We sell toys online under our own brand and want a caged mini toy quadcopter that children of eight and up steer with their bare hands. Most returns of such toys are for broken rotors, tired batteries or damage in the post.

1. Volume: 200,000 a year.
2. Cost: under 7 US dollars ex works for the aircraft, without handset and carton.
3. Size: at most 140 mm across in any direction and 70 mm high. Mass: at most 45 g ready to fly.
4. A child starts it with a toss. It catches itself, holds its height, and moves away from a hand 50 mm off, beside it or below.
5. It also flies from our existing 2.4 GHz handset, at 20 m.
6. Six minutes in the air on one charge.
7. It charges at 5 V from the USB Micro-B lead that we already pack, whose grip is up to 10.6 x 8.5 mm. It must not fly on the lead, and it shows when it is full.
8. A flat hand from above or from the side must not meet a blade. A blocked rotor stops by itself.
9. Standing on a table, it bears 50 N on its highest point, as when a child leans on it.
10. It survives falls of 1 m onto a wooden floor, and the post in a light carton.
11. The battery is reached only with a tool, and the fasteners stay with whatever closes it. That closure holds 90 N on one end for ten seconds.
12. A parent can change a rotor or the battery with a small screwdriver, and can tell which rotor goes where.
13. Coloured lights show which way it faces.

The maker is a contract toy factory with moulding, toolmaking, sheet metal, die cutting, printing, sewing and board assembly. Motors, cells, connectors and hardware come from regional suppliers.

---

**Forty grams on four small rotors**

The parts come to about 40 g, and I size the drive for that. Each rotor then carries 10 g in hover. The other cases are a 50 N lean on the top, a 90 N pull on the battery's closure, and a 1 m fall, which is 0.040 x 9.81 x 1 = 0.39 J.

**One dome over all the rotors**

Four separate guard rings would be compact, about 115 mm across the diagonal. Their tops are open to a palm, though, and closing them takes four grilles. I use one shared dome on a round rim. The rim is 119 mm across, and four pointed bumpers reach 127 mm on the diagonals. The rotors stand on the diagonals at radius 35.2 mm and sweep just under 40 mm. Neighbours clear each other by 10 mm, the tips clear the rim by at least 1.7 mm, and the ribs pass about 15 mm above the hubs.

The same layout stretched to the 140 mm limit would take 44 mm rotors. At equal thrust, torque grows with diameter, so hover would need 0.56 mN m instead of 0.51. The motor is rated at 0.5.

**Brushed motors, driven direct**

Brushless motors would last longer, but each needs a three-phase driver. A brushed coreless motor needs one transistor and a diode, and the cost aim decides for it. The motor is 6 x 15 mm with a 0.8 mm shaft, and the propeller is pressed straight on.

I estimate 15.5 g of thrust for 0.74 mN m at 32,000 rpm, still to be proved on a thrust stand. The cage takes some 7%.

- Hover: 10 / 0.93 = 10.75 g, so 0.74 x 10.75 / 15.5 = 0.51 mN m. That is just over the rating, with no thermal reserve.
- Full throttle at half charge: the cell sags to 3.1 V. At 1.5 A and 0.96 ohm, (3.1 - 1.44) x 19,000 = 31,500 rpm. Four rotors then lift about 56 g, 1.4 times the weight.
- With a closer cage and more sensors, say 3 g: hover needs 0.51 x 43 / 40 = 0.55 mN m, and the lift falls to 56 / 43 = 1.3 times the weight, before the thrust that the closer cage takes. A stronger motor must be found that keeps within the 2 A below.

The controller limits each motor to 2 A, or 1.0 mN m. The motor runs in its own two bushes. Four crush ribs at 5.8 mm grip the 6 mm can, and two claws close over its top.

**Flight time against lift**

The cell is a 300 mAh pouch of 8 g. Hover draws about 3.2 A, so 0.300 / 3.2 gives 5.6 minutes to empty and about 5 in use. A 400 mAh cell of the same kind would add 2.7 g. Hover would then draw about 3.2 x (42.7 / 40)^1.5 = 3.5 A, which gives 6.8 minutes to empty and barely six in use, and the lift margin would fall to 56 / 42.7 = 1.3. The toy has to catch itself after a child's toss, so I keep the margin for now, and the missing minute stays open. A question to the buyer: will five minutes or a little less do, or may that cell come too, in a deeper tray and with motors to match? It costs more, and with the 3 g above the toy would weigh 45.7 g, over the 45 g allowed, and again fly for less than six minutes. Some 3 g must come off elsewhere first.

**Seeing a hand**

Four emitter and receiver pairs round the rim would watch every side at once, at twice the emitters and more than twice the leads. I put two infrared emitters on opposite sides of the rim. Two receivers stand back to back in the clear cone, about 9 mm higher, and look out over the rim. The toy turns slowly, so two beams sweep the full circle. A quick hand can arrive between them, so the two arms that carry only a lamp must be built like the other two, with an emitter at the rim, and two more receivers in the cone must look out past the lamp board's edges; their leads and cost are still to be worked out. The pod hides the floor from the cone, so another emitter and its own receiver look down through the deck.

**Where a leaning hand goes**

The cone's tip is the highest point, at 60 mm, and 3 mm proud of the cage's crown. Its flange stands on four pillars that pass through holes in the main board, so the board carries none of the load. From the deck it runs through the motor arms to the feet.

- Arm at the pod's wall: 12.5 N x 16.9 mm = 211 N mm on a channel of about 18.2 mm³, or 12 MPa.
- Deck, 1.2 mm thick, taken as a plate clamped at the wall: 50 / 4π x 0.73 = 2.9 N mm per mm, or 12 MPa.

PP yields at about 25 MPa. Low ribs from the pillars to the arms share the load, but the deck's openings raise the stress. The deck is the weak place, and the cell lies right under it. With the pod wall's 0.9 mm it would come to 22 MPa before the openings count, so it is 1.2 mm thick. The extra 0.3 mm lies on its underside. The tray's floor makes up for it at 4.65 mm above the table, so that the foam is squeezed by no more than a third and the cell keeps its room to swell.

**A battery tray that keeps its screws**

The tray hangs on two 2 x 8 mm screws, 43.6 mm apart. Each has a waist in a 1.6 mm hole that its 2 mm thread passes only when driven through, so it cannot drop out of the tray. Pulling one end with 90 N puts 90 x 41.7 / 43.6 = 86 N on the nearer screw. Its 3.5 mm head bears on π/4 x (3.5² - 1.6²) = 7.6 mm² of the tray, or 11 MPa, and the thread in the frame sees about 4 MPa.

**Resins and moulds**

At 200,000 a year every plastic piece is injection moulded. Cage and frame are about 13 g of PP. In ABS they would weigh some 2 g more, and PP bends further before it breaks. The pod cover, arm covers, liner, sleeves and propellers are PP too, and the cone is a clarified grade that passes infrared. The tray is ABS for stiffness.

Most faces along the pull have 0.6 degrees of draft, and shut-offs slope by 3 degrees. The frame carries everything else and still opens without slides, because the claws are formed through shafts in the socket bottoms. The cage needs four slides for its bumper slots and optic holes. A foam pad, die cut, presses the cell onto the tray's floor and lets it swell.

**Boards, leads and the charging plug**

The main board lies flat in the pod, and a narrow lamp board stands on it inside the cone. The aerial's end is threaded through the lamp board, high above the motors. Motor leads run in the arm channels; lamp and emitter leads run under the arm covers. Motors have two-pole plugs, lamps three and lamps with an emitter four, so none fits another kind's socket. With an emitter on every covered arm, all four lamps take the four-pole kind. The cell's connector is rated at 9 A, against 8.3 A at the controller's limit.

The Micro-B socket opens through the pod's wall. The largest grip reaches about 22.4 mm above the table, and the guard rings arch over it with their undersides at 23 mm or more. A cable holds the main switch off, and a red lamp in the cone's tip burns until the cell is full.

**Assembly and repair**

1. Motors go into the frame, then the populated board with its two screws.
2. Sleeved emitters and lit arm covers follow, and all leads but the cell's are plugged in.
3. Liner, cone and pod cover close the pod with four screws.
4. Propellers are pressed on. One pip under a blade matches one pip under its arm, and two match two.
5. The cage snaps on by four hooks and takes four corner screws from below.
6. The cell is plugged in and the tray closed.

A new rotor means four screws and the hooks; a new battery means two screws.

**Check against the brief**

1. Volume: not shown. Every moulding has its own tool, but cavities and cycle times must be worked out for 200,000 a year, and for 400,000 where a toy takes two of a piece.
2. Cost: not costed. Brushed motors and a frame without slides serve it; four sensor pairs at the sides instead of two, and stronger motors, count against it.
3. Size: met, 127 mm across the bumpers against 140, and 60 mm high against 70. Mass: about 40 g as drawn; to be weighed again with the closer cage, the added sensors and stronger motors, which may use up the 5 g left.
4. Toss, height and a hand below: to be tested. A hand beside it: missed, since a quick one can arrive between the two beams. The other two sensor pairs are to be worked out, and all four tested; the gap from one beam to the next stays the weak spot.
5. Handset at 20 m: to be tested.
6. Six minutes: missed, about 5 as drawn and less with the added grams. Six need the 400 mAh cell and some 3 g off elsewhere, which wait for the buyer's answer.
7. Charging: met for the plug's room, 22.4 mm under rings at 23 mm. The lock-out and the full signal are to be tested.
8. Flat hand: met with the cage at rest, the blade tips being 1.7 mm inside the rim and about 6 mm under the ribs; its give under a push is to be tested. A small finger can pass between the ribs, which is a miss: these and the guard rings below must close up until a child's test finger stops short of the blades, which costs some grams and thrust. How close they must stand is to be worked out. The model below has neither this change nor the sensors' nor the motors'; all three must be in it before release. The stop on a blocked rotor, set at 0.1 s, is to be tested.
9. 50 N on top: to be tested. The deck's 12 MPa leaves about half of PP's yield for what its openings add.
10. Falls and post: to be tested.
11. Battery closure: met for the tool, and for screws that are loosened and pulled. Whether one winds out of the tray when turned further is to be tested; if so, it needs a retaining ring. The 90 N pull works out at 11 MPa under the screw's head and is to be tested.
12. Repair: met for the screws and the rotors' marks. Freeing the cage's hooks with a screwdriver is to be tested.
13. Lights: met, with blue, green, white and red on the four covered arms.

design.py (build123d, millimetres) builds the pieces and their assembly, and ends with product, the parts list, where each made piece names the folder of its shop programs. Its other words: bodies: what moves as one, the first standing still; joins: how the copies of a body hold; joints: a tree, each at 0 in the pose drawn; holds_by: the pair that keeps a setting, or hand, or load; cables: drawn only; order: each copy with the way it comes from, and how far; show: about six seconds of the product at work; yearly: how many are made in a year; spec: the ratings, loads, sizes and flows of such a product; drives: what moves each axis; balances: it walks, flies, swims or balances. Part 1 of 2:

FILE: design.py
"""Caged hand-controlled toy quadcopter, 120 x 60 mm: feet on z = 0, rim optics along y, motors on the diagonals."""
import functools
import math

from build123d import *


DRAFT = 0.6  # degrees, on every moulded face along the pull
SHUT_OFF = 3  # degrees, where a mould's steel slides on steel
PLAY = 0.1  # between mouldings that nest
CHAMFER = 0.3  # lead-in on posts, spigots and bores
LATCH_PLAY = 0.2  # behind each barb, so that it snaps in at both mouldings' tolerance
DIAGONAL = 45  # motors and bumpers stand on the diagonals, arms with lamps on the axes

# Thread-forming screw
SCREW_D, SCREW_L, SCREW_HEAD_D, SCREW_HEAD_H = 1.4, 4, 2.7, 1.15
PILOT_D, CLEAR_D, COUNTERBORE_D, BOSS_D = 1.1, 1.6, 2.85, 3.0
SEAT = 0.9  # plastic under a screw's head
PILOT_DEPTH = SCREW_L - SEAT + 0.7

# Captive screw of the battery tray: its waist runs in a hole that its thread cannot pass, and its thread backs out into a relief
CAPTIVE_D, CAPTIVE_L, CAPTIVE_THREAD, CAPTIVE_PITCH, CAPTIVE_WAIST, CAPTIVE_HEAD_D, CAPTIVE_HEAD_H = 2.0, 8, 3.7, 0.6, 1.4, 3.5, 1.3
CAPTIVE_PILOT, CAPTIVE_BOSS_D, KEEPER_D, KEEPER_T, RELIEF_D = 1.6, 4.0, 1.6, 1.0, 2.3

# Rim
RIM_R, RIM_Z, RIM_HALF, RIM_ROUND = 59.5, 32.2, 1.9, 0.5
SKIRT, FLANGE_W, FLANGE_T = 0.8, 2.7, 0.9  # the cage's rim is an angle section
HOOP_T, HOOP_DROP = 0.9, 0.8  # the frame's hoop lies inside the skirt, and a little lower
LOBE_TOP, LOBE_BOTTOM = 37.2, 27.6
CORNER_R, CORNER_TIP, CORNER_FLANK = 60.4, 3.2, 30  # centre and radius of a bumper's nose, slope of its flanks
CORNER_DROP = 2.4  # the nose's top edge is rounded down so far
BUMPER_HALF, BUMPER_FLAT, BUMPER_ROUND = 20.4, 17.2, 3.0  # half widths at mid height and on top, radius between
SLOT_FROM, SLOT_TO, SLOT_H, DIP_HALF = 27.3, 39.7, 4.2, 18.1  # measured from the axes, along which the slides draw them
EYE_HALF, EYE_FLAT, EYE_ROUND = 6.4, 3.5, 1.8  # half widths and radius of the optic bosses
MARK_R, MARK_ANGLE, MARK_D = 58.0, -10, 1.0  # hole in the top of each bumper
HOOK_ANGLE, HOOK_W, HOOK_DROP, HOOK_BARB, HOOK_WINDOW = 10.6, 3.9, 1.1, 0.55, 2.7
BARB_TOP = RIM_Z - RIM_HALF - 0.05
LEAD_IN, LEAD_IN_H = 0.45, 1.2  # ramp inside the skirt, which lifts it over an optic's nose
POST_Z = RIM_Z - SLOT_H / 2  # where the cage's posts meet the frame's corner bosses
CORNER_BOSS_D, CORNER_BOSS_Z, CORNER_WAIST = 4.3, 24.8, 27.3

# Lattice: a spherical dome; its nodes as (radius, degrees from an axis)
DOME_R, DOME_TOP, DOME_EDGE = 97.5, 56.9, 58.6
RIB_W, RIB_DEPTH = 1.4, 2.0  # the width at the rim, whence it narrows by the draft
INNER_CROSS, OUTER_CROSS, FORK = (26.5, 0), (44.2, 0), (31.5, 45)
INNER_KNEE, OUTER_KNEE, BRANCH_CROSS = (27.4, 15), (45.4, 13.2), (36.3, 28)
BUMPER_END, DROP_END = (58.7, 39), (58.7, 21.2)
DROP_TOP = [(0.1, 45.5), (6, 42.7), (11, 39.2), (13.9, 35.9), (15.1, 33.5)]  # along a rib from its knee to the rim
DROP_UNDER = [(0.1, 43.9), (6, 40.7), (10.5, 36.8), (12.7, 33.5)]
CROWN_R, CROWN_LAND, CROWN_BORE, CROWN_TOP, CROWN_LIP, CROWN_BOTTOM = 7.4, 6.7, 5.0, 56.8, 55.0, 54.4

# Pod
WALL, THIN, ABS_WALL = 0.9, 0.75, 1.05
POD_R, DECK_Z, DECK_T, ARM_TOP = 18.3, 14.7, 1.2, 22.3  # the deck is thicker than the walls: it carries a leaning hand over the cell
DECK_TOP = DECK_Z + DECK_T
BAY_W, BAY_L, BAY_ROUND, BAY_Z = 24.6, 39.8, 3.0, 4.65
SHOULDER_Z, PANEL_INSET, POCKET_FROM = 20.2, 0.7, 4.4  # the bay's roof outside the pod, the groove round it, and where its hollow begins
VENT_W, VENT_PITCH, VENT_COUNT, VENT_TOP, VENT_ROUND = 1.6, 4.4, 5, 11.0, 0.6
PORT_ANGLE, PORT_W, PORT_Z = 205, 7.8, 16.3  # arms and arches clear the largest grip of a USB Micro-B plug, 10.6 x 8.5
SWITCH_ANGLE = 165  # the lever hangs under the deck, beside the tray and outside every rotor's disc
TRAY_BOSS_Z, TOWER_D, CUP_D, BOSS_PLAY = 13.0, 4.6, 6.2, 0.2  # the tray hangs by a tower at each end, whose cup takes a boss under a sensor arm
TOWER_Z = TRAY_BOSS_Z - (CAPTIVE_L - CAPTIVE_THREAD)
GUIDE_AT, GUIDE_L, GUIDE_H, END_STOP_AT = 8.0, 3.0, 4.6, 5.0  # ribs under the deck hold the pouch amid the rotors
SPOKE_W, WINDOW_HALF, WINDOW_ENDS, WINDOW_ROUND = 2.4, 4.5, (10.5, 11.5), 1.0  # over the cell the deck is open between four spokes, for weight and for the board's air
DOWN_EYES = [(14.75, -2.75), (14.75, 2.75)]  # the emitter and the receiver that look at the floor
PILLAR_R, PILLAR_D, PILLAR_HOLE, PILLAR_RIB_TOP = 9.0, 2.2, 2.7, 17.4  # four pillars carry the light cone, through holes in the board
PIP_D, PIP_H, PIP_PITCH, ARM_PIP_R, BLADE_PIP_R = 0.9, 0.3, 1.4, 19.4, 6.0  # one pip under a clockwise blade and under its motor's arm, two for the other hand

# Arms and guard rings; profiles as (radius, z)
ARM_ROOT, ARM_HALF, ARM_KNEE, LAMP_ARM_END = 3.8, 2.65, 34.0, 35.6
ARM_BELLY = [(16, DECK_Z), (22.5, DECK_Z), (33, 16.8), (36.5, 17.8)]
EAR_R, EAR_D, EAR_Z, EAR_TOP = 21.8, 4.8, 20.3, 24.2
LAMP_R, LAMP_REST_D, PEG_R, PEG_D, PEG_L = 28.6, 1.3, 33.6, 2.0, 2.5
PEG_FLATS = 1.9  # a peg crushes the flats of its hexagonal hole
COVER_KEY_R, COVER_KEY_H, LAMP_KEY_HALF, SENSOR_KEY_HALF, CUP_PLAY = 25.6, 1.0, 2.25, 2.15, 0.15  # a key under each arm cover centres it in its channel
RAMP_END, HOLDER_FROM, HOLDER_TO = 46.3, 49.8, 56.6
HOLDER_HALF, HOLDER_PLATE, HOLDER_TOP, CRADLE_HALF = 4.3, 1.6, 35.8, 2.1
CLIP_FROM, CLIP_TO, CLIP_BARB, CLIP_BAR, CLIP_EYE_TOP = 51.5, 54.7, 0.5, 0.9, 33.6
STRIP_W, STRIP_T = 3.6, 1.2
STRIP_TOP = [(34.9, 19.7), (42.7, 19.9), (47.5, 21.0), (52, 23.2), (55.4, 25.6), (58.2, 28.8)]
STRUT_W = 1.2
STRUT_TOP = [(39, 21.9), (46.2, 23.1), (52.8, 25.4), (59, 29.0)]
STRUT_UNDER = [(39, 17.3), (47.3, 18.7), (54, 21.2), (59, 25.1)]
GUARD_W, GUARD_DEPTH, INNER_GUARD_R, OUTER_GUARD_R = 1.1, 2.5, 35.7, 48.0
GUARD_PULL = 1.4  # the outer ring is drawn in so far at the optics
# Tops of the rings as (degrees, z): they arch over the charging plug and opposite it, and climb to the optics
INNER_GUARD = [(0, 21.3), (6, 21.3), (11, 26.3), (22, 26.8), (30, 26.3), (36, 21.3), (186, 21.3), (191, 26.3), (202, 26.8), (213, 26.2), (218, 23.6), (224, 21.3), (360, 21.3)]
CLIMB = [(45, 22.6), (55, 23.0), (63, 24.6), (70, 26.8), (76, 29.0), (82, 31.0), (86, 31.9)]
OUTER_GUARD = [(0, 21.3), (4, 21.3), (9, 25.6), (22, 26.6), (30, 26.6), (35, 22.8), *CLIMB, *[(180 - a, z) for a, z in CLIMB[::-1]], (150, 21.3), (192, 21.3),
               (197, 26.8), (202, 27.2), (210, 26.4), (216, 22.8), *[(180 + a, z) for a, z in CLIMB], *[(360 - a, z) for a, z in CLIMB[::-1]], (330, 21.3), (360, 21.3)]
GUSSET_TOP, GUSSET_RUN, GUSSET_ANGLES = 25.2, 7.5, (52.6, 127.4, 142.6, 232.6, 307.4, 322.6)  # the inner ring sweeps up to the motors' claws
TIE_ANGLE, TIE_TOP, TIE_DEPTH = 201.5, 26.4, 1.5  # bar between the arches over the charging plug

# Motor: coreless 615, a 6 mm can with a 0.8 mm shaft
MOTOR_R, MOTOR_TOP = 35.2, 25.5
MOTOR_D, MOTOR_L, SHAFT_D, SHAFT_OUT, NOSE_D = 6.0, 15.0, 0.8, 4.5, 2.2
MOTOR_SEAT = MOTOR_TOP - MOTOR_L
SOCKET_R, SOCKET_BORE, SOCKET_LEDGE, SOCKET_WAIST = 4.3, 6.3, 5.0, 19.6
CHEEK_W, CHEEK_L, CHEEK_ROUND = 6.0, 10.4, 2.2  # the socket swells under its claws
GRIP_D, GRIP_TIP, GRIP_ROOT, GRIP_ANGLE, GRIP_TOP = 5.8, 0.3, 1.2, 34, 21.0  # four crush ribs, with draft on their flanks only, grip the can over 10.5 mm
FOOT_D, FOOT_H = 3.2, 4.2
CLAW_HALF, CLAW_IN, CLAW_OUT, CLAW_REACH, CLAW_TOP = 1.4, 4.1, 5.0, 2.5, 27.4
CLAW_UNDER, BARB_HALF = MOTOR_TOP + LATCH_PLAY, 1.0
CHEEK_Z = MOTOR_SEAT - 0.5
HOLLOW_Z = 7.0  # from here down, the hollow for the leads is narrower than the claws' windows are apart
CHANNEL_HALF = 1.75
CHANNEL_BELLY = [(16, DECK_Z), (21.5, DECK_Z), (27.5, 12.4), (31.8, 8.0), (33.7, 8.0)]

# Propeller: 40 mm, about 21 mm pitch; z from the hub's underside; blade rows as (radius, chord, degrees)
PROP_Z, HUB_H, HUB_D, HUB_FOOT_D = 26.5, 7.0, 4.2, 3.4
WELL_D, WELL_FLOOR_D, WELL_DEPTH = 1.3, 1.0, 0.7  # the hole in the hub's top hides the gate, on the axis
BORE_FLATS, BORE_DEPTH = 0.72, MOTOR_TOP + SHAFT_OUT - PROP_Z
BLADE_Z, BLADE_CAMBER = 4.6, 0.08
BLADE_T, BLADE_SHOULDER = 0.85, 0.75  # at the crease along its back and where its bevels begin: thick enough for the melt to reach the tips
BLADE_EDGE, TAIL_FROM, NOSE_FROM = 0.3, -0.65, 0.8  # both edges are bevelled to a land, from these places along the chord
BLADE = [(1.0, 4.0, 35), (4, 5.8, 29), (8, 7.2, 21), (12, 7.3, 16), (16, 6.5, 12), (18.3, 5.8, 10), (19.3, 4.9, 9), (19.8, 3.2, 9)]
BLADE_ANGLES = (133, 44, 141, 37)

# Pod cover, liner and light cone; profiles as (radius, z)
COVER_R, COVER_SKIRT = 19.1, 1.05
COVER_TOP = [(9.4, 27.2), (10.6, 27.0), (12.7, 26.3), (14.5, 25.2), (14.7, 24.8), (17.5, 24.4), (COVER_R, 23.8)]
COVER_UNDER = [(9.4, 26.1), (10.8, 26.1), (12.4, 25.5), (14.4, 24.0), (17.3, 23.55), (COVER_R - COVER_SKIRT, 23.0)]
PANE_R, PANE_W, PANE_ARC, PANE_COUNT, PAD_TAPER = 16.1, 2.0, 15, 8, 12
SEAM_COUNT, SEAM_W, SEAM_DEPTH = 16, 0.35, 0.15
CONE = [(9.3, 27.2), (9.1, 32), (8.6, 37), (7.7, 42), (6.5, 47), (5.2, 51.5), (4.1, 55), (3.2, 57.6), (1.9, 59.4), (0, 60)]
FACET_COUNT, FACET_FROM = 10, 27.6
FACET_SHARE = (0.96, 0.96, 0.96, 0.96, 0.96, 0.97, 1.02)  # of the cone's radius, row by row: the facets run out under the crown
CONE_WALL, CONE_FLANGE_R, CONE_Z = THIN, 10.4, 24.9
LINER_BORE, COLLAR_H = 8.3, 0.8  # the liner's collar centres the cone
LINER_FLAT = 17.3  # a flat at each arm leaves room for the vestiges of the liner's gate and the arm cover's
LINER_SLOT_R, LINER_SLOT_W, LINER_SLOT_ARC = 13.1, 2.8, 68  # four slots lighten the liner
COVER_T = 0.8  # of the arm covers

# Optics: T-1 (3 mm) infrared emitters and 1.8 mm lamps
LED_D, LED_FLANGE_D, LED_FLANGE_H, LED_H, LED_PITCH = 3.0, 3.8, 1.0, 5.2, 2.54
SLEEVE_D, SLEEVE_L, SLEEVE_FROM, SLEEVE_SEAT, SLEEVE_MOUTH = 5.6, 7.5, 51.8, 2.5, 4.2
KEY_AT, KEY_L, KEY_W = 1.3, 1.4, 1.7  # the sleeve's key shows in the window of the arm cover
STOP_W, STOP_L = 0.9, 1.0  # a post behind each rim emitter, which stands in a slot of its sleeve
EMITTER_AT = SLEEVE_SEAT - LED_FLANGE_H
TUBE_D, TUBE_L = 4.6, 7.0  # the sleeves that look down
LUG_AT, LUG_L, LUG_W, LUG_OUT = 1.8, 1.0, 1.2, 0.8
LAMP_D, LAMP_L, LAMP_W, LAMP_BODY, LAMP_LENS, LAMP_LEG = 1.8, 3.3, 2.4, 1.4, 1.6, 1.5

# Boards and what is soldered to them
BOARD_R, BOARD_T, BOARD_Z = 16.9, 0.8, 19.4
BOARD_TOP = BOARD_Z + BOARD_T
BOARD_SCREW = (14.4, 116)  # radius and angle; and opposite
REST_R, REST_ANGLES, REST_D = 15.6, (69, 249, 333), 1.4  # the switch's body is a fourth rest
MAST_W, MAST_TIP, MAST_H, MAST_ROW = 10.2, 6.0, 33.0, 1.8  # the cone steadies its top in a fall
RECEIVER_Z = 41.0  # a receiver on each face of the lamp board looks over the rim, the way an emitter shines
HEADER_PINS, HEADER_PITCH, HEADER_Y, HEADER_HOLE = 7, 1.27, 2.2, 0.65
USB_R, USB_W, USB_H, USB_FRONT, USB_BACK = 16.35, 7.5, 2.6, 2.55, 2.55  # USB Micro-B receptacle
USB_LEG, USB_PEG = (0.39, 2.825, 1.2, 0.5), (-1.96, 2.0, 0.6)  # along, across, and the size of the hole
TONGUE_R, TONGUE_W = 18.1, 7.4  # the board reaches into the pod's wall under the receptacle
SWITCH_R, SWITCH_PLAY, LEAD_HOLE, PIN_OUT = 14.7, 0.5, 0.9, 0.5
ACH_PITCH, ACH_H, ACH_BACK, ACH_FRONT = 1.2, 1.4, 2.0, 2.3  # JST ACH: plugged from above, leads leave level
PLUG_SQUEEZE = 0.02  # a side, on every plug
MOTOR_SOCKETS = [(13.0, DIAGONAL + 90 * k) for k in range(4)]
LAMP_SOCKETS = [(10.0, 0), (10.0, 180)]  # three poles, the middle one empty, so that no motor's plug fits them and no lamp's a motor's
SENSOR_SOCKETS = [(10.6, 90), (10.6, 270)]
BT_AT, BT_PITCH, BT_W, BT_T, BT_L, BT_NOSE, BT_GRIP = (0, 15.3), 2.0, 5.8, 3.2, 6.2, 4.7, 3.5  # BT2.0 battery connector, pointing down through the deck: its pins and pitch, in a plain housing
BT_PIN, BT_HOLE, HATCH_PLAY = 1.0, 1.2, 0.2
CELL_W, CELL_L, CELL_T, CELL_END, CELL_END_T = 20.0, 31.5, 7.0, 4.5, 3.6  # 702030 pouch with its protection board folded onto the seal, at the end away from the plug
CELL_PLAY = 0.3  # from the pouch to its stops, and from their faces to the plug: the bay takes a 702030 cell up to 32 long
POUCH_L = CELL_L - CELL_END
POUCH_Y = BT_AT[1] - BT_T / 2 - 2 * CELL_PLAY - POUCH_L / 2
PAD_W, PAD_L, PAD_T, PAD_ROUND = 14.0, 20.0, 3.0, 2.0  # soft foam, squeezed by a third: it keeps the cell on the tray's floor and lets it swell
WIRE_D, CELL_WIRE_D = 0.5, 1.0
AERIAL_AT, AERIAL_EYE, AERIAL_D = (-5.9, 2.2), (-1.5, 27.5), 0.5  # a quarter wave at 2.4 GHz, whose end is threaded through the lamp board

# Slide switch
SLIDE_SWITCH_L = 8.5  # body length along the travel
SLIDE_SWITCH_W = 3.7  # body width
SLIDE_SWITCH_H = 3.5  # body height, along the lever
SLIDE_SWITCH_TURN = 0  # 0: lever up from the board, 90: lever level with the board
SLIDE_SWITCH_MID = 1.75  # height of the body's middle above the board
SLIDE_SWITCH_LEVER = 8  # how far the lever stands out
SLIDE_SWITCH_LEVER_X = 2  # lever size along the travel
SLIDE_SWITCH_LEVER_Y = 1.5  # lever size across
SLIDE_SWITCH_TRAVEL = 2  # travel from one position to the next
SLIDE_SWITCH_WAYS = 2  # positions
SLIDE_SWITCH_PINS = [(-2.5, 0), (0, 0), (2.5, 0)]  # pins' places on the board, x and y
SLIDE_SWITCH_PIN = 0.6  # pin width


def polar(r, angle):
    return r * math.cos(math.radians(angle)), r * math.sin(math.radians(angle))


def lean(height, angle=DRAFT):
    """What the draft takes off over that height."""
    return height * math.tan(math.radians(angle))


def raised(points, by):
    return [(r, z + by) for r, z in points]


def both_sides(points):
    return [*points, *[(x, -y) for x, y in points[::-1]]]


def turned(points):
    """A profile of (radius, z) revolved about z."""
    with BuildPart() as solid:
        with BuildSketch(Plane.XZ):
            Polygon(*points, align=None)
        revolve(axis=Axis.Z)
    return solid.part


def pin(d, z0, z1, at=(0, 0)):
    """A round pin that is d across at z0 and narrows by the draft toward z1."""
    return Pos(*at) * turned([(0, z0), (d / 2, z0), (d / 2 - lean(abs(z1 - z0)), z1), (0, z1)])


def spigot(d, z0, z1, at=(0, 0), lead=CHAMFER):
    """The same with a lead-in at z1."""
    r, back = d / 2 - lean(abs(z1 - z0)), z1 + math.copysign(lead, z0 - z1)
    return Pos(*at) * turned([(0, z0), (d / 2, z0), (r, back), (r - lead, z1), (0, z1)])


def screw_seat(mouth, face):
    """A counterbore from z = mouth, and the clearance hole on through the seat to z = face."""
    seat = face + math.copysign(SEAT, mouth - face)
    return turned([(0, mouth), (COUNTERBORE_D / 2 + lean(abs(mouth - seat)), mouth), (COUNTERBORE_D / 2, seat), (CLEAR_D / 2, seat), (CLEAR_D / 2, face), (0, face)])


def drafted(outline, z0, z1, angle=DRAFT):
    """A prism with this outline (points or a sketch) at z0, which narrows by the draft toward z1."""
    with BuildPart() as solid:
        with BuildSketch():
            Polygon(*outline, align=None) if isinstance(outline, list) else add(outline)
        plan = solid.pending_faces[0]
        extrude(plan if plan.normal_at().Z > 0 else -plan, amount=abs(z1 - z0), taper=angle)
    return Pos(0, 0, z0) * (solid.part if (solid.part.center().Z > 0) == (z1 > z0) else solid.part.mirror(Plane.XY))


def bar(x0, x1, half, z0, z1, angle=DRAFT):
    return drafted(both_sides([(x0, half), (x1, half)]), z0, z1, angle)


def slab(points, half):
    """A side profile of (x, z), half to each side of y = 0."""
    with BuildPart() as solid:
        with BuildSketch(Plane.XZ):
            Polygon(*points, align=None)
        extrude(amount=half, both=True)
    return solid.part


def curved_slab(top, under, half):
    """The same between two smooth curves."""
    with BuildPart() as solid:
        with BuildSketch(Plane.XZ):
            with BuildLine():
                Spline(*top)
                Spline(*under) if len(under) > 2 else Line(*under)
                Line(top[0], under[0])
                Line(top[-1], under[-1])
            make_face()
        extrude(amount=half, both=True)
    return solid.part


def rounded(width, length, radius):
    with BuildSketch() as plan:
        RectangleRounded(width, length, radius)
    return plan.sketch


def around(shape, count=4, start=0):
    return [Rot(0, 0, start + 360 * k / count) * shape for k in range(count)]


@functools.cache
def rim_body(inset, way=1):
    """All within the rim's outline, inset at mid height: a disc with four pointed bumpers. It narrows upward (way 1) or downward."""
    reach = 9
    z0, z1, out = RIM_Z - way * reach, RIM_Z + way * reach, lean(reach) - inset
    x, y = polar(CORNER_TIP + out, CORNER_FLANK)
    run = polar(15, 90 + CORNER_FLANK)
    with BuildSketch() as nose:
        with BuildLine():
            ThreePointArc((CORNER_R + x, -y), (CORNER_R + CORNER_TIP + out, 0), (CORNER_R + x, y))
            Polyline((CORNER_R + x, y), (CORNER_R + x + run[0], y + run[1]), (CORNER_R + x + run[0], -y - run[1]), (CORNER_R + x, -y))
        make_face()
    with BuildPart() as body:
        add(pin(2 * (RIM_R + out), z0, z1))
        add(around(drafted(nose.sketch, z0, z1), 4, DIAGONAL))
    return body.part


def lobe(half, flat, radius, top, bottom, reach=70):
    """The swelling of the rim at a bumper or an optic, seen along +x, from 50 out to reach."""
    with BuildPart() as solid:
        with BuildSketch(Plane.YZ.offset(50)) as outline:
            Polygon((half, RIM_Z), (flat, top), (-flat, top), (-half, RIM_Z), (-flat, bottom), (flat, bottom), align=None)
            fillet([v for v in outline.vertices() if abs(v.X) < half - 0.1], radius)
        extrude(amount=reach - 50)
    return solid.part


@functools.cache
def rim_heights(down=0, up=0, reach=70):
    """What limits the rim above and below: a band with eight lobes, its top lowered by down and its underside raised by up."""
    with BuildPart() as band:
        add(turned([(52, RIM_Z - RIM_HALF + up), (68, RIM_Z - RIM_HALF + up), (68, RIM_Z + RIM_HALF - down), (52, RIM_Z + RIM_HALF - down)]))
        add(around(lobe(BUMPER_HALF - down / 2, BUMPER_FLAT - down / 2, BUMPER_ROUND - down, LOBE_TOP - down, LOBE_BOTTOM + up, reach), 4, DIAGONAL))
        add(around(lobe(EYE_HALF - down, EYE_FLAT - down / 2, EYE_ROUND - down, LOBE_TOP - down, LOBE_BOTTOM + up, reach)))
    return band.part


def nose_round(inset):
    """What is cut off the top of the bumpers' noses."""
    start, end = (CORNER_R - 0.4, LOBE_TOP + 0.05 - inset), (CORNER_R + CORNER_TIP + 0.1 - inset, LOBE_TOP - CORNER_DROP - inset / 2)
    with BuildPart() as ring:
        with BuildSketch(Plane.XZ):
            with BuildLine():
                RadiusArc(start, end, 5)
                Polyline(end, (70, end[1]), (70, 45), (start[0], 45), start)
            make_face()
        revolve(axis=Axis.Z)
    return ring.part


def rim_lobe(half, flat, radius, angle):
    """The rim's swelling at that angle, its outer top edge rounded."""
    with BuildPart() as swelling:
        add(Rot(0, 0, angle) * lobe(half, flat, radius, LOBE_TOP, LOBE_BOTTOM))
        add(rim_body(0), mode=Mode.INTERSECT)
        add(nose_round(0), mode=Mode.SUBTRACT)
        outer = [face for face in swelling.faces() if abs(face.normal_at().Z) < 0.05 and face.normal_at().dot(Vector(polar(1, angle))) > 0.5]
        edges = [edge for face in outer for edge in face.edges()]
        fillet([edge for edge in edges if edges.count(edge) == 1 and edge.center().Z > RIM_Z + RIM_ROUND], RIM_ROUND)
    return swelling.part


def bumper_slots(x0=44, x1=60):
    """The two slots that face +x, one in each of two bumpers."""
    with BuildPart() as slots:
        with BuildSketch(Plane.YZ.offset(x0)):
            with Locations(*[(side * (SLOT_FROM + SLOT_TO) / 2, RIM_Z) for side in (1, -1)]):
                SlotOverall(SLOT_TO - SLOT_FROM, SLOT_H)
        extrude(amount=x1 - x0)
    return slots.part


def optic_bore(d, x0, x1):
    """A round along +x on the optics' axis."""
    with BuildPart() as bore:
        with BuildSketch(Plane.YZ.offset(x0)):
            with Locations((0, RIM_Z)):
                Circle(d / 2)
        extrude(amount=x1 - x0)
    return bore.part


def dome_z(r, down=0):
    return DOME_TOP - down - DOME_R + math.sqrt(DOME_R ** 2 - r ** 2)


def dome_arc(r0, r1, down=0):
    return [(r, dome_z(r, down)) for r in (r0, (r0 + r1) / 2, r1)]


def lattice_cell(*nodes):
    """The opening between the ribs that join these nodes."""
    with BuildSketch() as cell:
        Polygon(*[polar(*node) for node in nodes], align=None)
        offset(amount=lean(DOME_TOP + 1 - RIM_Z - RIM_HALF) - RIB_W / 2, kind=Kind.INTERSECTION)
    return drafted(cell.sketch, DOME_TOP + 1, RIM_Z)


def at_drop_ribs(shape):
    """A shape that is drawn along +x from a knee, at the eight ribs that drop to the rim."""
    knee, end = Vector(polar(*OUTER_KNEE)), Vector(polar(*DROP_END))
    heading = math.degrees(math.atan2(end.Y - knee.Y, end.X - knee.X))
    return [copy for side in (1, -1) for copy in around(Pos(knee.X, side * knee.Y) * Rot(0, 0, side * heading) * shape)]


def at_hooks(shape):
    return [copy for side in (1, -1) for copy in around(shape, 2, 90 + side * HOOK_ANGLE)]


def hook_window(z0):
    """The notch in the cage's flange through which the mould forms a hook's barb; it tapers as a shut-off."""
    top = LOBE_TOP + 2
    with BuildPart() as window:
        add(bar(RIM_R - FLANGE_W - 0.9, RIM_R + 1, HOOK_WINDOW / 2 + lean(top - RIM_Z, SHUT_OFF), top, z0, SHUT_OFF))
        add(pin(2 * (RIM_R - SKIRT + lean(top - RIM_Z - RIM_HALF - 1)), top, z0 - 1), mode=Mode.INTERSECT)
    return window.part


@functools.cache
def make_upper_cage():
    far = (DOME_EDGE + 8, BUMPER_END[1] + 2)  # the rib to the bumper, run on past the dome's edge
    other = lambda node: (node[0], 2 * DIAGONAL - node[1])
    with BuildPart() as lattice:
        with BuildSketch(Plane.XZ):
            with BuildLine():
                top = ThreePointArc(*dome_arc(CROWN_BORE + 0.8, DOME_EDGE))
                under = ThreePointArc(*dome_arc(CROWN_BORE + 0.8, DOME_EDGE, RIB_DEPTH))
                Line(top @ 0, under @ 0)
                Line(top @ 1, under @ 1)
            make_face()
        revolve(axis=Axis.Z)
        cells = [lattice_cell((0, 0), INNER_CROSS, INNER_KNEE, BRANCH_CROSS, FORK),
                 lattice_cell(INNER_CROSS, OUTER_CROSS, OUTER_KNEE, BRANCH_CROSS, INNER_KNEE),
                 lattice_cell(OUTER_CROSS, (far[0], 0), far, BRANCH_CROSS, OUTER_KNEE)]
        cells += [cell.mirror(Plane.XZ) for cell in cells]
        cells.append(lattice_cell(FORK, BRANCH_CROSS, far, other(far), other(BRANCH_CROSS)))
        add([copy for cell in cells for copy in around(cell)], mode=Mode.SUBTRACT)
        crown = [(0, CROWN_BOTTOM), (CROWN_BORE + 1, CROWN_BOTTOM), (CROWN_R, CROWN_LIP + 0.3), (CROWN_R - 0.03, CROWN_TOP - 0.15), (CROWN_R - 0.15, CROWN_TOP), (0, CROWN_TOP)]
        funnel = [(0, CROWN_BOTTOM), (CROWN_BORE, CROWN_BOTTOM), (CROWN_BORE, CROWN_LIP), (CROWN_LAND, CROWN_TOP), (0, CROWN_TOP)]
        add(Rot(0, 0, DIAGONAL / 2) * turned(crown))
        add(Rot(0, 0, DIAGONAL / 2) * turned(funnel), mode=Mode.SUBTRACT)
    with BuildPart() as drop_rib:
        add(curved_slab(DROP_TOP, DROP_UNDER, RIB_W))
        add(bar(-1, 17, RIB_W / 2 - 0.05, RIM_Z, DOME_TOP), mode=Mode.INTERSECT)
    with BuildPart() as room:  # inside the skirt, under the flange
        add(rim_heights(FLANGE_T, -2))
        add(rim_body(SKIRT), mode=Mode.INTERSECT)
        add(nose_round(SKIRT), mode=Mode.SUBTRACT)
    under, inside = RIM_Z - RIM_HALF, RIM_R - SKIRT
    with BuildPart() as hook:
        add(turned([(inside + 0.05, under + 0.5), (RIM_R - 0.05, under + 0.5), (RIM_R - 0.05, under - HOOK_DROP), (inside + 0.05, under - HOOK_DROP)]))
        add(bar(50, 65, HOOK_W / 2, under + 1, under - 2), mode=Mode.INTERSECT)
    with BuildPart() as barb:
        add(turned([(inside + 0.3, BARB_TOP), (inside - HOOK_BARB, BARB_TOP), (inside - HOOK_BARB, under - 0.4), (inside + 0.3, under - HOOK_DROP + 0.05)]))
        add(bar(50, 65, HOOK_WINDOW / 2 - 0.15, under + 1, under - 2), mode=Mode.INTERSECT)
    with BuildPart() as ramp:
        add(turned([(55, LOBE_BOTTOM), (inside + LEAD_IN, LOBE_BOTTOM), (inside, LOBE_BOTTOM + LEAD_IN_H), (55, LOBE_BOTTOM + LEAD_IN_H)]))
        add(bar(50, 65, SLEEVE_MOUTH / 2, LOBE_BOTTOM - 1, under), mode=Mode.INTERSECT)
    with BuildPart() as post:  # with a web to the nose
        add(pin(BOSS_D + 0.15, LOBE_TOP - 0.4, POST_Z, (CORNER_R, 0)))
        add(bar(CORNER_R, CORNER_R + CORNER_TIP - 0.4, BOSS_D / 2 - 0.3, LOBE_TOP - 0.5, POST_Z))
        add(nose_round(0.4), mode=Mode.SUBTRACT)
        add(pin(PILOT_D, POST_Z, POST_Z + PILOT_DEPTH + 1.5, (CORNER_R, 0)), mode=Mode.SUBTRACT)
    with BuildPart() as cage:
        with BuildSketch(Plane.XZ) as band:
            Polygon((52, under), (RIM_R + lean(RIM_HALF), under), (RIM_R - lean(RIM_HALF), RIM_Z + RIM_HALF), (52, RIM_Z + RIM_HALF), align=None)
            fillet(band.vertices().group_by(Axis.Y)[-1].sort_by(Axis.X)[-1], RIM_ROUND)
        revolve(axis=Axis.Z)
        add([*around(rim_lobe(BUMPER_HALF, BUMPER_FLAT, BUMPER_ROUND, DIAGONAL)), *around(rim_lobe(EYE_HALF, EYE_FLAT, EYE_ROUND, 90))])
        add(rim_body(FLANGE_W), mode=Mode.SUBTRACT)
        add(lattice.part)
        add(room.part - pin(2 * (RIM_R - FLANGE_W - 0.3), LOBE_BOTTOM - 3, LOBE_TOP), mode=Mode.SUBTRACT)
        add(at_drop_ribs(drop_rib.part))
        add(around(bumper_slots()), mode=Mode.SUBTRACT)
        add([*around(optic_bore(SLEEVE_D + 2 * PLAY, 56, 62), 2, 90), *around(ramp.part, 2, 90)], mode=Mode.SUBTRACT)
        add(around(post.part, 4, DIAGONAL))
        add(at_hooks(hook_window(RIM_Z)), mode=Mode.SUBTRACT)
        add(at_hooks(hook.part + barb.part))
        add(around(pin(MARK_D, LOBE_TOP + 0.5, LOBE_TOP - FLANGE_T - 0.5, (MARK_R, 0)), 4, DIAGONAL + MARK_ANGLE), mode=Mode.SUBTRACT)
    return cage.part


def guard_top(table, angle):
    """A ring's top at that angle, with the table's corners eased."""
    def straight(a):
        a %= 360
        return next(z0 + (z1 - z0) * (a - a0) / (a1 - a0) for (a0, z0), (a1, z1) in zip(table, table[1:]) if a0 <= a <= a1)
    return sum(straight(angle + k) for k in range(-2, 3)) / 5


def guard_radius(table, angle):
    return INNER_GUARD_R if table is INNER_GUARD else OUTER_GUARD_R - GUARD_PULL * math.sin(math.radians(angle)) ** 6


def guard_section(table, angle):
    r, top, half = guard_radius(table, angle), guard_top(table, angle), GUARD_W / 2
    near = max(1 - min(abs(angle % 360 - a) for a in GUSSET_ANGLES) / GUSSET_RUN, 0) if table is INNER_GUARD else 0
    crest = top + (GUSSET_TOP - top) * near ** 2
    return [(r - half - 0.04, top - GUARD_DEPTH), (r + half + 0.04, top - GUARD_DEPTH), (r + half - 0.04, crest), (r - half + 0.04, crest)]


def guard(table, start, end, section=guard_section):
    """A stretch of a guard ring, lofted through radial sections."""
    steps = round((end - start) / 3)
    angles = [start + (end - start) * k / steps for k in range(steps + 1)]
    return Solid.make_loft([Wire.make_polygon([(*polar(r, angle), z) for r, z in section(table, angle)]) for angle in angles])


def arm_plan(end, inset=0, start=16):
    """An arm between the motors, from above: it tapers from the pod to its knee."""
    root = ARM_ROOT + (ARM_ROOT - ARM_HALF) * (POD_R - WALL - start) / (ARM_KNEE - POD_R + WALL)
    return both_sides([(start, root - inset), *([(ARM_KNEE, ARM_HALF - inset)] if end > ARM_KNEE else []), (end, ARM_HALF - inset + max(ARM_KNEE - end, 0) * (ARM_ROOT - ARM_HALF) / (ARM_KNEE - POD_R + WALL))])


SENSOR_ARM_TOP = [(16, ARM_TOP), (ARM_KNEE, ARM_TOP), (RAMP_END, RIM_Z), (SLEEVE_FROM + 1, RIM_Z)]
SENSOR_BELLY = [*ARM_BELLY, (RAMP_END + 0.7, RIM_Z - SLEEVE_D / 2 - 1), (SLEEVE_FROM + 1, RIM_Z - SLEEVE_D / 2 - 1)]
LAMP_ROOM_END = PEG_R - PEG_D / 2 - THIN


def channel_room(plan, belly, top, floor):
    """The cable way of an arm, open at the top."""
    with BuildPart() as room:
        add(drafted(plan, top, belly[0][1] - 8))
        add(slab([(14, belly[0][1] + DECK_T), (belly[1][0], belly[1][1] + DECK_T), *raised(belly[2:], floor), (belly[-1][0], 40), (14, 40)], 6), mode=Mode.INTERSECT)
    return room.part


def lamp_arm_room(grow=0):
    return channel_room(arm_plan(LAMP_ROOM_END + grow, THIN + lean(ARM_TOP - DECK_Z) - grow, 15), raised(ARM_BELLY, -grow), ARM_TOP + 1, THIN + 0.05)


def sensor_arm_room(grow=0):
    return channel_room(arm_plan(SLEEVE_FROM - PLAY / 4, THIN + 0.1 - grow, 15), raised(SENSOR_BELLY, -grow), RIM_Z + 1, 1.0)


def motor_arm_room(grow=0):
    half = CHANNEL_HALF - THIN - 0.05 + grow
    return channel_room(both_sides([(15, half), (MOTOR_R - 1.5, half)]), raised(CHANNEL_BELLY, -grow), ARM_TOP + 1, 1.0)


def socket_room(grow=0):
    """The motor's seat: a mouth, a bore round the 6 mm can, a ledge and a hollow for the leads."""
    r, ledge = SOCKET_BORE / 2, SOCKET_LEDGE / 2
    top = r + lean(ARM_TOP - MOTOR_SEAT)
    inside = [(top + CHAMFER / 2 + 0.1, CLAW_TOP + 1), (top + CHAMFER / 2, ARM_TOP), (top, ARM_TOP - CHAMFER), (r, MOTOR_SEAT),
              (ledge, MOTOR_SEAT), (ledge - 0.05, MOTOR_SEAT - 1.9), (0.7, HOLLOW_Z - 0.6), (0.6, 1.6)]
    return Pos(MOTOR_R, 0) * turned([(0, CLAW_TOP + 1), *[(x + grow, z - grow * (z <= MOTOR_SEAT)) for x, z in inside], (0, 1.6 - grow)])


def grip_ribs():
    """Each begins with a ramp, up which the can rides."""
    crest, root = GRIP_D / 2, SOCKET_BORE / 2 + 0.3
    with BuildPart() as rib:
        add(drafted(both_sides([(crest - 0.2, GRIP_TIP / 2), (root + 0.1, GRIP_ROOT / 2)]), MOTOR_SEAT - 0.3, ARM_TOP))
        add(slab([(crest, 0), (crest, GRIP_TOP), (root, ARM_TOP - CHAMFER), (root + 1, ARM_TOP - CHAMFER), (root + 1, 0)], GRIP_ROOT), mode=Mode.INTERSECT)
    return [Pos(MOTOR_R, 0) * copy for side in (1, -1) for copy in around(rib.part, 2, side * GRIP_ANGLE)]


def claw_windows():
    """Shafts through a socket's bottom, by which the mould reaches under the claws. Where they meet the bore and the hollow, they slope as shut-offs."""
    half, steep, outer = BARB_HALF + PLAY, lean(CLAW_UNDER - HOLLOW_Z, SHUT_OFF), CLAW_IN + lean(CLAW_UNDER)
    levels = [(0, CLAW_UNDER), (steep, HOLLOW_Z), (steep + lean(HOLLOW_Z), 0)]
    side = [(half + more, z) for more, z in levels]
    with BuildPart() as window:
        add(drafted(both_sides([(0, half + 2), (outer - 1.8, half + 2), (outer, half + 0.2)]), 0, CLAW_UNDER))
        add(block(0, outer, -half - 2, half + 2, 0, CHEEK_Z))  # square under the cheeks, so that it leaves no feather edge on the socket
        add(slab([*[(CLAW_REACH - 0.05 - more, z) for more, z in levels], (outer + 1, 0), (outer + 1, CLAW_UNDER)], 5), mode=Mode.INTERSECT)
        add(Rot(0, 0, 90) * slab([*side, *[(-y, z) for y, z in side[::-1]]], 6), mode=Mode.INTERSECT)
    return [Pos(MOTOR_R, 0) * copy for copy in around(window.part, 2, 90)]


def motor_arm():
    """Channel, socket with its foot, and the strut on to the corner, along +x."""
    with BuildPart() as socket:
        with BuildSketch(Plane.XZ):
            with BuildLine():
                shoulder, neck = (SOCKET_R - lean(SOCKET_WAIST - 9.5), 9.5), (FOOT_D / 2 + 0.1, FOOT_H)
                Polyline(shoulder, (SOCKET_R, SOCKET_WAIST), (SOCKET_R - lean(ARM_TOP - SOCKET_WAIST), ARM_TOP), (0, ARM_TOP), (0, 0), (FOOT_D / 2 - 0.9, 0))
                RadiusArc((FOOT_D / 2 - 0.9, 0), (FOOT_D / 2, 0.9), -0.92)
                Line((FOOT_D / 2, 0.9), neck)
                RadiusArc(neck, shoulder, -7)
            make_face()
        revolve(axis=Axis.Z)
        cheeks = rounded(CHEEK_W, CHEEK_L, CHEEK_ROUND)
        lower = drafted(cheeks, SOCKET_WAIST, CHEEK_Z)
        add([drafted(cheeks, SOCKET_WAIST, ARM_TOP), lower.fillet(0.5, lower.edges().group_by(Axis.Z)[0])])
    with BuildPart() as arm:
        add([bar(16, MOTOR_R - 2.9, CHANNEL_HALF, 17.3, end) for end in (ARM_TOP, 7)])
        add(slab([*CHANNEL_BELLY, (CHANNEL_BELLY[-1][0], 25), (16, 25)], 5), mode=Mode.INTERSECT)
        add(Pos(MOTOR_R, 0) * socket.part)
        add(curved_slab(STRUT_TOP, STRUT_UNDER, 2) & bar(38, 60, STRUT_W / 2 + 0.05, 17, 31))
    return arm.part


def claws():
    """The two springy claws that snap over a motor's can."""
    profile = [(CLAW_IN + lean(CLAW_UNDER - ARM_TOP + 0.5), ARM_TOP - 0.5), (CLAW_OUT, ARM_TOP - 0.5), (CLAW_OUT - 0.15, CLAW_UNDER + 0.4), (CLAW_IN - 0.2, CLAW_TOP), (CLAW_IN - 0.7, CLAW_TOP),
               (CLAW_REACH, CLAW_UNDER + 0.4), (CLAW_REACH, CLAW_UNDER), (CLAW_IN, CLAW_UNDER)]
    plan = both_sides([(1, BARB_HALF + 0.05), (CLAW_IN + 0.05, BARB_HALF + 0.05), (CLAW_IN + 0.3, CLAW_HALF + 0.05), (7, CLAW_HALF + 0.05)])
    claw = slab(profile, 3) & drafted(plan, ARM_TOP - 1, CLAW_TOP + 1)
    return [Pos(MOTOR_R, 0) * copy for copy in around(claw, 2, 90)]


def lamp_arm():
    """A closed channel for a lamp, and the flat strip on to the rim, along +x."""
    with BuildPart() as arm:
        add(drafted(arm_plan(LAMP_ARM_END), DECK_Z, ARM_TOP))
        add(slab([*ARM_BELLY, (38, 18), (38, 25), (16, 25)], 6), mode=Mode.INTERSECT)
        add(curved_slab(STRIP_TOP, raised(STRIP_TOP, -STRIP_T), STRIP_W / 2))
    return arm.part


def clip_slots(z0=RIM_Z - 5, z1=RIM_Z):
    return [drafted([(CLIP_FROM - PLAY, side * CRADLE_HALF), (CLIP_TO + PLAY, side * CRADLE_HALF), (CLIP_TO + PLAY, side * (HOLDER_HALF + PLAY)), (CLIP_FROM - PLAY, side * (HOLDER_HALF + PLAY))], z1, z0) for side in (1, -1)]


def cradle(grow=0):
    """The bed of an optic's sleeve, open at the top."""
    r = SLEEVE_D / 2 + PLAY / 2 + grow
    return optic_bore(2 * r, SLEEVE_FROM - PLAY, 60) + slab([(SLEEVE_FROM - PLAY, RIM_Z), (60, RIM_Z), (60, 40), (SLEEVE_FROM - PLAY, 40)], r)


def sensor_arm():
    """A channel that climbs to the holder of an optic, along +x."""
    eye = HOLDER_HALF + PLAY + CLIP_BAR
    with BuildPart() as arm:
        add(drafted(arm_plan(SLEEVE_FROM), DECK_Z, RIM_Z + 1))
        add(slab([*SENSOR_BELLY, *SENSOR_ARM_TOP[::-1]], 6), mode=Mode.INTERSECT)
        add(optic_bore(SLEEVE_D + 1.8, SLEEVE_FROM - 1, RIM_R - 1.6) & slab([(45, 20), (60, 20), (60, RIM_Z), (45, RIM_Z)], 6))
        add(drafted(both_sides([(HOLDER_FROM, HOLDER_HALF), (CLIP_FROM - 1, eye), (CLIP_TO + 1, eye), (HOLDER_TO, HOLDER_HALF), (RIM_R - 1.7, HOLDER_HALF)]), RIM_Z - HOLDER_PLATE, RIM_Z))
        add([drafted([(x, side * y) for x, y in ((CLIP_FROM - 0.9, HOLDER_HALF + PLAY), (CLIP_TO + 0.9, HOLDER_HALF + PLAY), (CLIP_TO + 0.9, eye - 0.05), (CLIP_FROM - 0.9, eye - 0.05))], RIM_Z, CLIP_EYE_TOP) for side in (1, -1)])
        add(clip_slots(), mode=Mode.SUBTRACT)
    return arm.part


def frame_hoop():
    """The frame's rim: it dips under the bumpers' slots and the optics."""
    with BuildPart() as dips:
        with BuildSketch(Plane.YZ.offset(50)):
            with Locations((0, POST_Z - HOOP_DROP + 5)):
                RectangleRounded(2 * DIP_HALF, 10, SLOT_H / 2)
        extrude(amount=20)
    with BuildPart() as hoop:
        add(rim_heights(0, -HOOP_DROP))
        add(rim_body(SKIRT + PLAY), mode=Mode.INTERSECT)
        add(rim_body(SKIRT + PLAY + HOOP_T, -1), mode=Mode.SUBTRACT)
        split(bisect_by=Plane.XY.offset(RIM_Z + RIM_HALF - FLANGE_T), keep=Keep.BOTTOM)
        add(around(dips.part, 4, DIAGONAL), mode=Mode.SUBTRACT)
        add(at_hooks(bar(55, 60, HOOK_WINDOW / 2 + 0.3, LOBE_BOTTOM, BARB_TOP + LATCH_PLAY)), mode=Mode.SUBTRACT)  # for the barbs
        r = CORNER_BOSS_D / 2
        boss = turned([(0, CORNER_BOSS_Z), (r - 0.03, CORNER_BOSS_Z), (r, CORNER_WAIST), (r - 0.03, POST_Z), (0, POST_Z)])
        add(around(Pos(CORNER_R, 0) * boss, 4, DIAGONAL))
    return hoop.part


def port_notch():
    """The opening in the pod's wall for the charging socket."""
    return Rot(0, 0, PORT_ANGLE) * bar(POD_R - 2.5, POD_R + 1, PORT_W / 2 + lean(7), ARM_TOP + 1, PORT_Z)


def shoulder_pockets(grow=0):
    """Hollows under the corners of the bay's roof."""
    top = SHOULDER_Z - WALL + grow
    with BuildPart() as pocket:
        add(drafted(rounded(BAY_W - 2 * (WALL - grow), BAY_L - 2 * (WALL - grow), BAY_ROUND - WALL + grow), DECK_Z - 0.1, top))
        add(drafted([(POCKET_FROM - grow, BAY_W / 2), (BAY_W / 2 - CHANNEL_HALF * math.sqrt(2) + grow, BAY_W / 2), (BAY_L / 2, BAY_L / 2 + CHANNEL_HALF * math.sqrt(2) - grow), (POCKET_FROM - grow, BAY_L)], DECK_Z - 0.1, top), mode=Mode.INTERSECT)
        add(pin(2 * (POD_R + 0.1 - grow), top + 1, DECK_Z - 1), mode=Mode.SUBTRACT)
    return [*around(pocket.part, 2), *around(pocket.part.mirror(Plane.XZ), 2)]


def pod():
    """The pod's wall on its deck, and the roof of the battery bay, which stands out of it at both ends."""
    with BuildPart() as body:
        add(drafted(rounded(BAY_W, BAY_L, BAY_ROUND), DECK_Z, SHOULDER_Z))
        with BuildSketch(Plane.XY.offset(SHOULDER_Z)):
            RectangleRounded(BAY_W - 2 * PANEL_INSET, BAY_L - 2 * PANEL_INSET, BAY_ROUND - PANEL_INSET)
            RectangleRounded(BAY_W - 2 * (PANEL_INSET + SEAM_W), BAY_L - 2 * (PANEL_INSET + SEAM_W), BAY_ROUND - PANEL_INSET - SEAM_W, mode=Mode.SUBTRACT)
        extrude(amount=-SEAM_DEPTH, mode=Mode.SUBTRACT)
        foot = 2 * lean(ARM_TOP - DECK_Z)  # the wall has 2.5 times the draft
        add(turned([(0, DECK_Z), (POD_R + foot, DECK_Z), (POD_R - foot / 4, ARM_TOP), (0, ARM_TOP)]))
        add(shoulder_pockets(), mode=Mode.SUBTRACT)
    return body.part


def pillar():
    """Carries a blow on the cone's tip past the board, by its rib to the root of a motor arm."""
    return spigot(PILLAR_D + 2 * lean(CONE_Z - DECK_Z), DECK_Z + 0.4, CONE_Z, (PILLAR_R, 0)) + bar(PILLAR_R, POD_R + 0.2, THIN / 2 + 0.03, DECK_Z + 0.4, PILLAR_RIB_TOP)


def guide(face, length):
    """A rib under the deck that looks toward -x, with a ramp on each side."""
    low, back = DECK_Z - GUIDE_H, face + WALL
    side = [(face - 0.05, DECK_Z + 0.3), (face, low + 1), (face + 0.15, low), (back - 0.25, low), (back - 0.1, low + 1), (back - 0.05, DECK_Z + 0.3)]
    return slab(side, length) & bar(face - 1, back + 1, length / 2, DECK_Z + 0.3, low - 1)


def guides():
    """The cell lies between them and the tray's front wall; the other walls pass outside."""
    beside = [Pos(0, side * GUIDE_AT) * copy for side in (1, -1) for copy in around(guide(CELL_W / 2 + 2 * PLAY, GUIDE_L), 2)]
    stops = [Pos(side * END_STOP_AT, 0) * Rot(0, 0, 90) * guide(POUCH_L / 2 + CELL_PLAY, GUIDE_L) for side in (1, -1)]
    return [Pos(0, POUCH_Y) * rib for rib in (*beside, *stops)]

def deck_window(end):
    """The opening between two of the deck's spokes, along +x."""
    apex = SPOKE_W / math.sqrt(2)
    with BuildPart() as window:
        with BuildSketch(Plane.XY.offset(DECK_Z)) as outline:
            Polygon((apex, 0), *both_sides([(apex + WINDOW_HALF, -WINDOW_HALF), (end, -WINDOW_HALF)]), align=None)
            fillet(outline.vertices(), WINDOW_ROUND)
        extrude(amount=DECK_T)
    return window.part


def pips(count, r, root, face):
    """Marks of a rotor's hand, on a face that looks down."""
    return [spigot(PIP_D, root, face - PIP_H, (r + k * PIP_PITCH, 0), 0.15) for k in range(count)]


def guard_stretches():
    """Both rings run in stretches that end in the walls of the arms and sockets."""
    in_arm, in_socket = ARM_HALF - 0.55, CLAW_OUT - 0.3
    inner, socket, outer = (math.degrees(math.asin(y / r)) for y, r in ((in_arm, INNER_GUARD_R), (in_socket, INNER_GUARD_R), (in_arm, OUTER_GUARD_R - GUARD_PULL)))
    spans = [(INNER_GUARD, inner, DIAGONAL - socket), (INNER_GUARD, DIAGONAL + socket, 180 - DIAGONAL - socket), (INNER_GUARD, 180 - DIAGONAL + socket, 180 - inner), (OUTER_GUARD, outer, 180 - outer)]
    return [(table, side + start, side + end) for side in (90, 270) for table, start, end in spans]


def pod_room():
    return turned([(0, ARM_TOP + 1), (POD_R - WALL + 0.15, ARM_TOP + 1), (POD_R - WALL + 0.05, DECK_TOP), (0, DECK_TOP)])


@functools.cache
def make_lower_frame():
    board_screws = [polar(BOARD_SCREW[0], BOARD_SCREW[1] + turn) for turn in (0, 180)]
    with BuildPart() as rotor_arm:
        add(motor_arm())
        add([socket_room(), *claw_windows()], mode=Mode.SUBTRACT)
        add([*claws(), *grip_ribs()])
    with BuildPart() as frame:
        add(pod())
        add([*around(rotor_arm.part, 4, DIAGONAL), *around(lamp_arm(), 2), *around(sensor_arm(), 2, 90)])
        add(frame_hoop())
        add([pod_room(), *around(motor_arm_room(), 4, DIAGONAL), *around(lamp_arm_room(), 2), *around(sensor_arm_room(), 2, 90)], mode=Mode.SUBTRACT)
        add([*around(cradle(), 2, 90), port_notch()], mode=Mode.SUBTRACT)
        add(around(bar(SLEEVE_FROM + EMITTER_AT - STOP_L, SLEEVE_FROM + EMITTER_AT, STOP_W / 2, RIM_Z - SLEEVE_D / 2 - 0.4, RIM_Z), 2, 90))
        # Bosses for the cover, the board and the tray, rests under the lamps and the board, the cone's pillars, guides and pips
        add([*around(pin(BOSS_D - 0.2, DECK_Z + 0.4, EAR_Z, (EAR_R, 0))), *around(pin(LAMP_REST_D, ARM_BELLY[2][1] - 0.4, ARM_TOP - LAMP_BODY, (LAMP_R, 0))),
             *[pin(BOSS_D + 0.2, DECK_Z + 0.4, BOARD_Z, at) for at in board_screws], *[pin(REST_D, DECK_Z + 0.4, BOARD_Z, polar(REST_R, angle)) for angle in REST_ANGLES],
             *around(spigot(CAPTIVE_BOSS_D, DECK_Z + 0.5, TRAY_BOSS_Z, (EAR_R, 0)), 2, 90), *around(pillar(), 4, DIAGONAL), *guides(),
             *[copy for count in (1, 2) for pip in pips(count, ARM_PIP_R, DECK_Z + 0.3, DECK_Z) for copy in around(pip, 2, DIAGONAL + 90 * (count - 1))]])
        add([*around(pin(PILOT_D, EAR_Z, EAR_Z - PILOT_DEPTH, (EAR_R, 0))),
             *[pin(PILOT_D, BOARD_Z, BOARD_Z - SCREW_L + BOARD_T - CHAMFER, at) for at in board_screws],
             *around(pin(CAPTIVE_PILOT, TRAY_BOSS_Z, TOWER_Z + CAPTIVE_L + PLAY, (EAR_R, 0)), 2, 90),
             *around(Pos(CORNER_R, 0) * screw_seat(CORNER_BOSS_Z, POST_Z), 4, DIAGONAL)], mode=Mode.SUBTRACT)
        with BuildSketch(Plane.XY.offset(ARM_TOP)):
            with PolarLocations(PEG_R, 2):
                RegularPolygon(PEG_FLATS / 2, 6, major_radius=False, rotation=30)
        extrude(amount=-PEG_L - 0.5, mode=Mode.SUBTRACT)
        with BuildSketch(Plane.XY.offset(DECK_Z)):
            with Locations(BT_AT):
                RectangleRounded(BT_W + 2 * HATCH_PLAY, BT_T + 2 * HATCH_PLAY, HATCH_PLAY)
            with Locations(*DOWN_EYES):
                Circle(TUBE_D / 2 + PLAY)
            with PolarLocations(SWITCH_R, 1, SWITCH_ANGLE):  # the switch's body lies on the deck, round the slot for its lever
                RectangleRounded(SLIDE_SWITCH_LEVER_Y + 2 * SWITCH_PLAY, SLIDE_SWITCH_LEVER_X + SLIDE_SWITCH_TRAVEL + 2 * SWITCH_PLAY, SWITCH_PLAY)
        extrude(amount=DECK_T, mode=Mode.SUBTRACT)
        add([copy for end, start in zip(WINDOW_ENDS, (0, 90)) for copy in around(deck_window(end), 2, start)], mode=Mode.SUBTRACT)
        add([*[guard(*stretch) for stretch in guard_stretches()], Rot(0, 0, TIE_ANGLE) * bar(INNER_GUARD_R, OUTER_GUARD_R, GUARD_W / 2, TIE_TOP - TIE_DEPTH, TIE_TOP)])
    return frame.part


def panes(grow, z0, z1, taper=0):
    """The ring of curved slots in the pod cover."""
    with BuildPart() as slot:
        with BuildSketch(Plane.XY.offset(z0)):
            with BuildLine(mode=Mode.PRIVATE) as path:
                CenterArc((0, 0), PANE_R, -PANE_ARC / 2, PANE_ARC)
            SlotArc(path.edge(), PANE_W + 2 * grow)
        extrude(amount=z1 - z0, taper=taper)
    return around(slot.part, PANE_COUNT, 180 / PANE_COUNT)


def cover_body(down=0):
    """The pod cover as a solid, its top lowered by down."""
    top = raised(COVER_TOP, -down)
    with BuildPart() as body:
        with BuildSketch(Plane.XZ):
            with BuildLine():
                ThreePointArc(*top[1:4])
                Polyline(*top[3:], (COVER_R + 0.02, ARM_TOP), (0, ARM_TOP), (0, top[0][1]), *top[:2])
            make_face()
        revolve(axis=Axis.Z)
    return body.part


@functools.cache
def make_pod_cover():
    neck_z, skirt = ARM_TOP + COVER_T, COVER_R - COVER_SKIRT + 0.01
    with BuildPart() as seams:
        for r0, r1, start in ((COVER_TOP[1][0], COVER_TOP[3][0], 180 / SEAM_COUNT), (COVER_TOP[5][0] + 0.1, COVER_R - 0.1, 180 / SEAM_COUNT)):
            add(around(slab([(r0, 22), (r1, 22), (r1, 30), (r0, 30)], SEAM_W / 2), SEAM_COUNT, start))
        with BuildSketch(Plane.XY.offset(22)):  # the ring outside the slots, and the round marks between them
            Circle(COVER_TOP[5][0] + 0.25)
            Circle(COVER_TOP[5][0] + 0.25 - SEAM_W, mode=Mode.SUBTRACT)
            with PolarLocations(PANE_R, 4):
                Circle(0.85)
                Circle(0.85 - SEAM_W, mode=Mode.SUBTRACT)
        extrude(amount=8)
        add(cover_body(SEAM_DEPTH), mode=Mode.SUBTRACT)
    with BuildPart() as cover:
        add(cover_body())
        add(seams.part, mode=Mode.SUBTRACT)
        add(turned([(0, 30), (COVER_UNDER[0][0], 30), *COVER_UNDER, (skirt, ARM_TOP + CHAMFER), (skirt + CHAMFER, ARM_TOP), (0, ARM_TOP)]), mode=Mode.SUBTRACT)
        add(panes(0, 22, 26), mode=Mode.SUBTRACT)
        # Four ears with sunk screws, which also hold the arm covers down
        add(around(bar(COVER_R - 0.9, EAR_R - 1, EAR_D / 2 - 0.7, neck_z, EAR_TOP - 0.15)))
        add(around(bar(16, EAR_R + 1, ARM_ROOT, 21, neck_z)), mode=Mode.SUBTRACT)
        add(around(spigot(EAR_D, EAR_TOP, EAR_Z, (EAR_R, 0), 1.5 * CHAMFER)))
        add(around(Pos(EAR_R, 0) * screw_seat(EAR_TOP, EAR_Z)), mode=Mode.SUBTRACT)
    return cover.part


LINER_TOP = [(LINER_BORE, CONE_Z), (12.7, CONE_Z), (14.4, 23.75), (17.2, 23.2), (COVER_R - COVER_SKIRT - PLAY, 22.9)]
LINER_UNDER = [(LINER_BORE, CONE_Z - THIN), (12.45, CONE_Z - THIN), (14.1, 23.0), (17.0, 22.45), (17.1, ARM_TOP), (COVER_R - COVER_SKIRT - PLAY, ARM_TOP)]
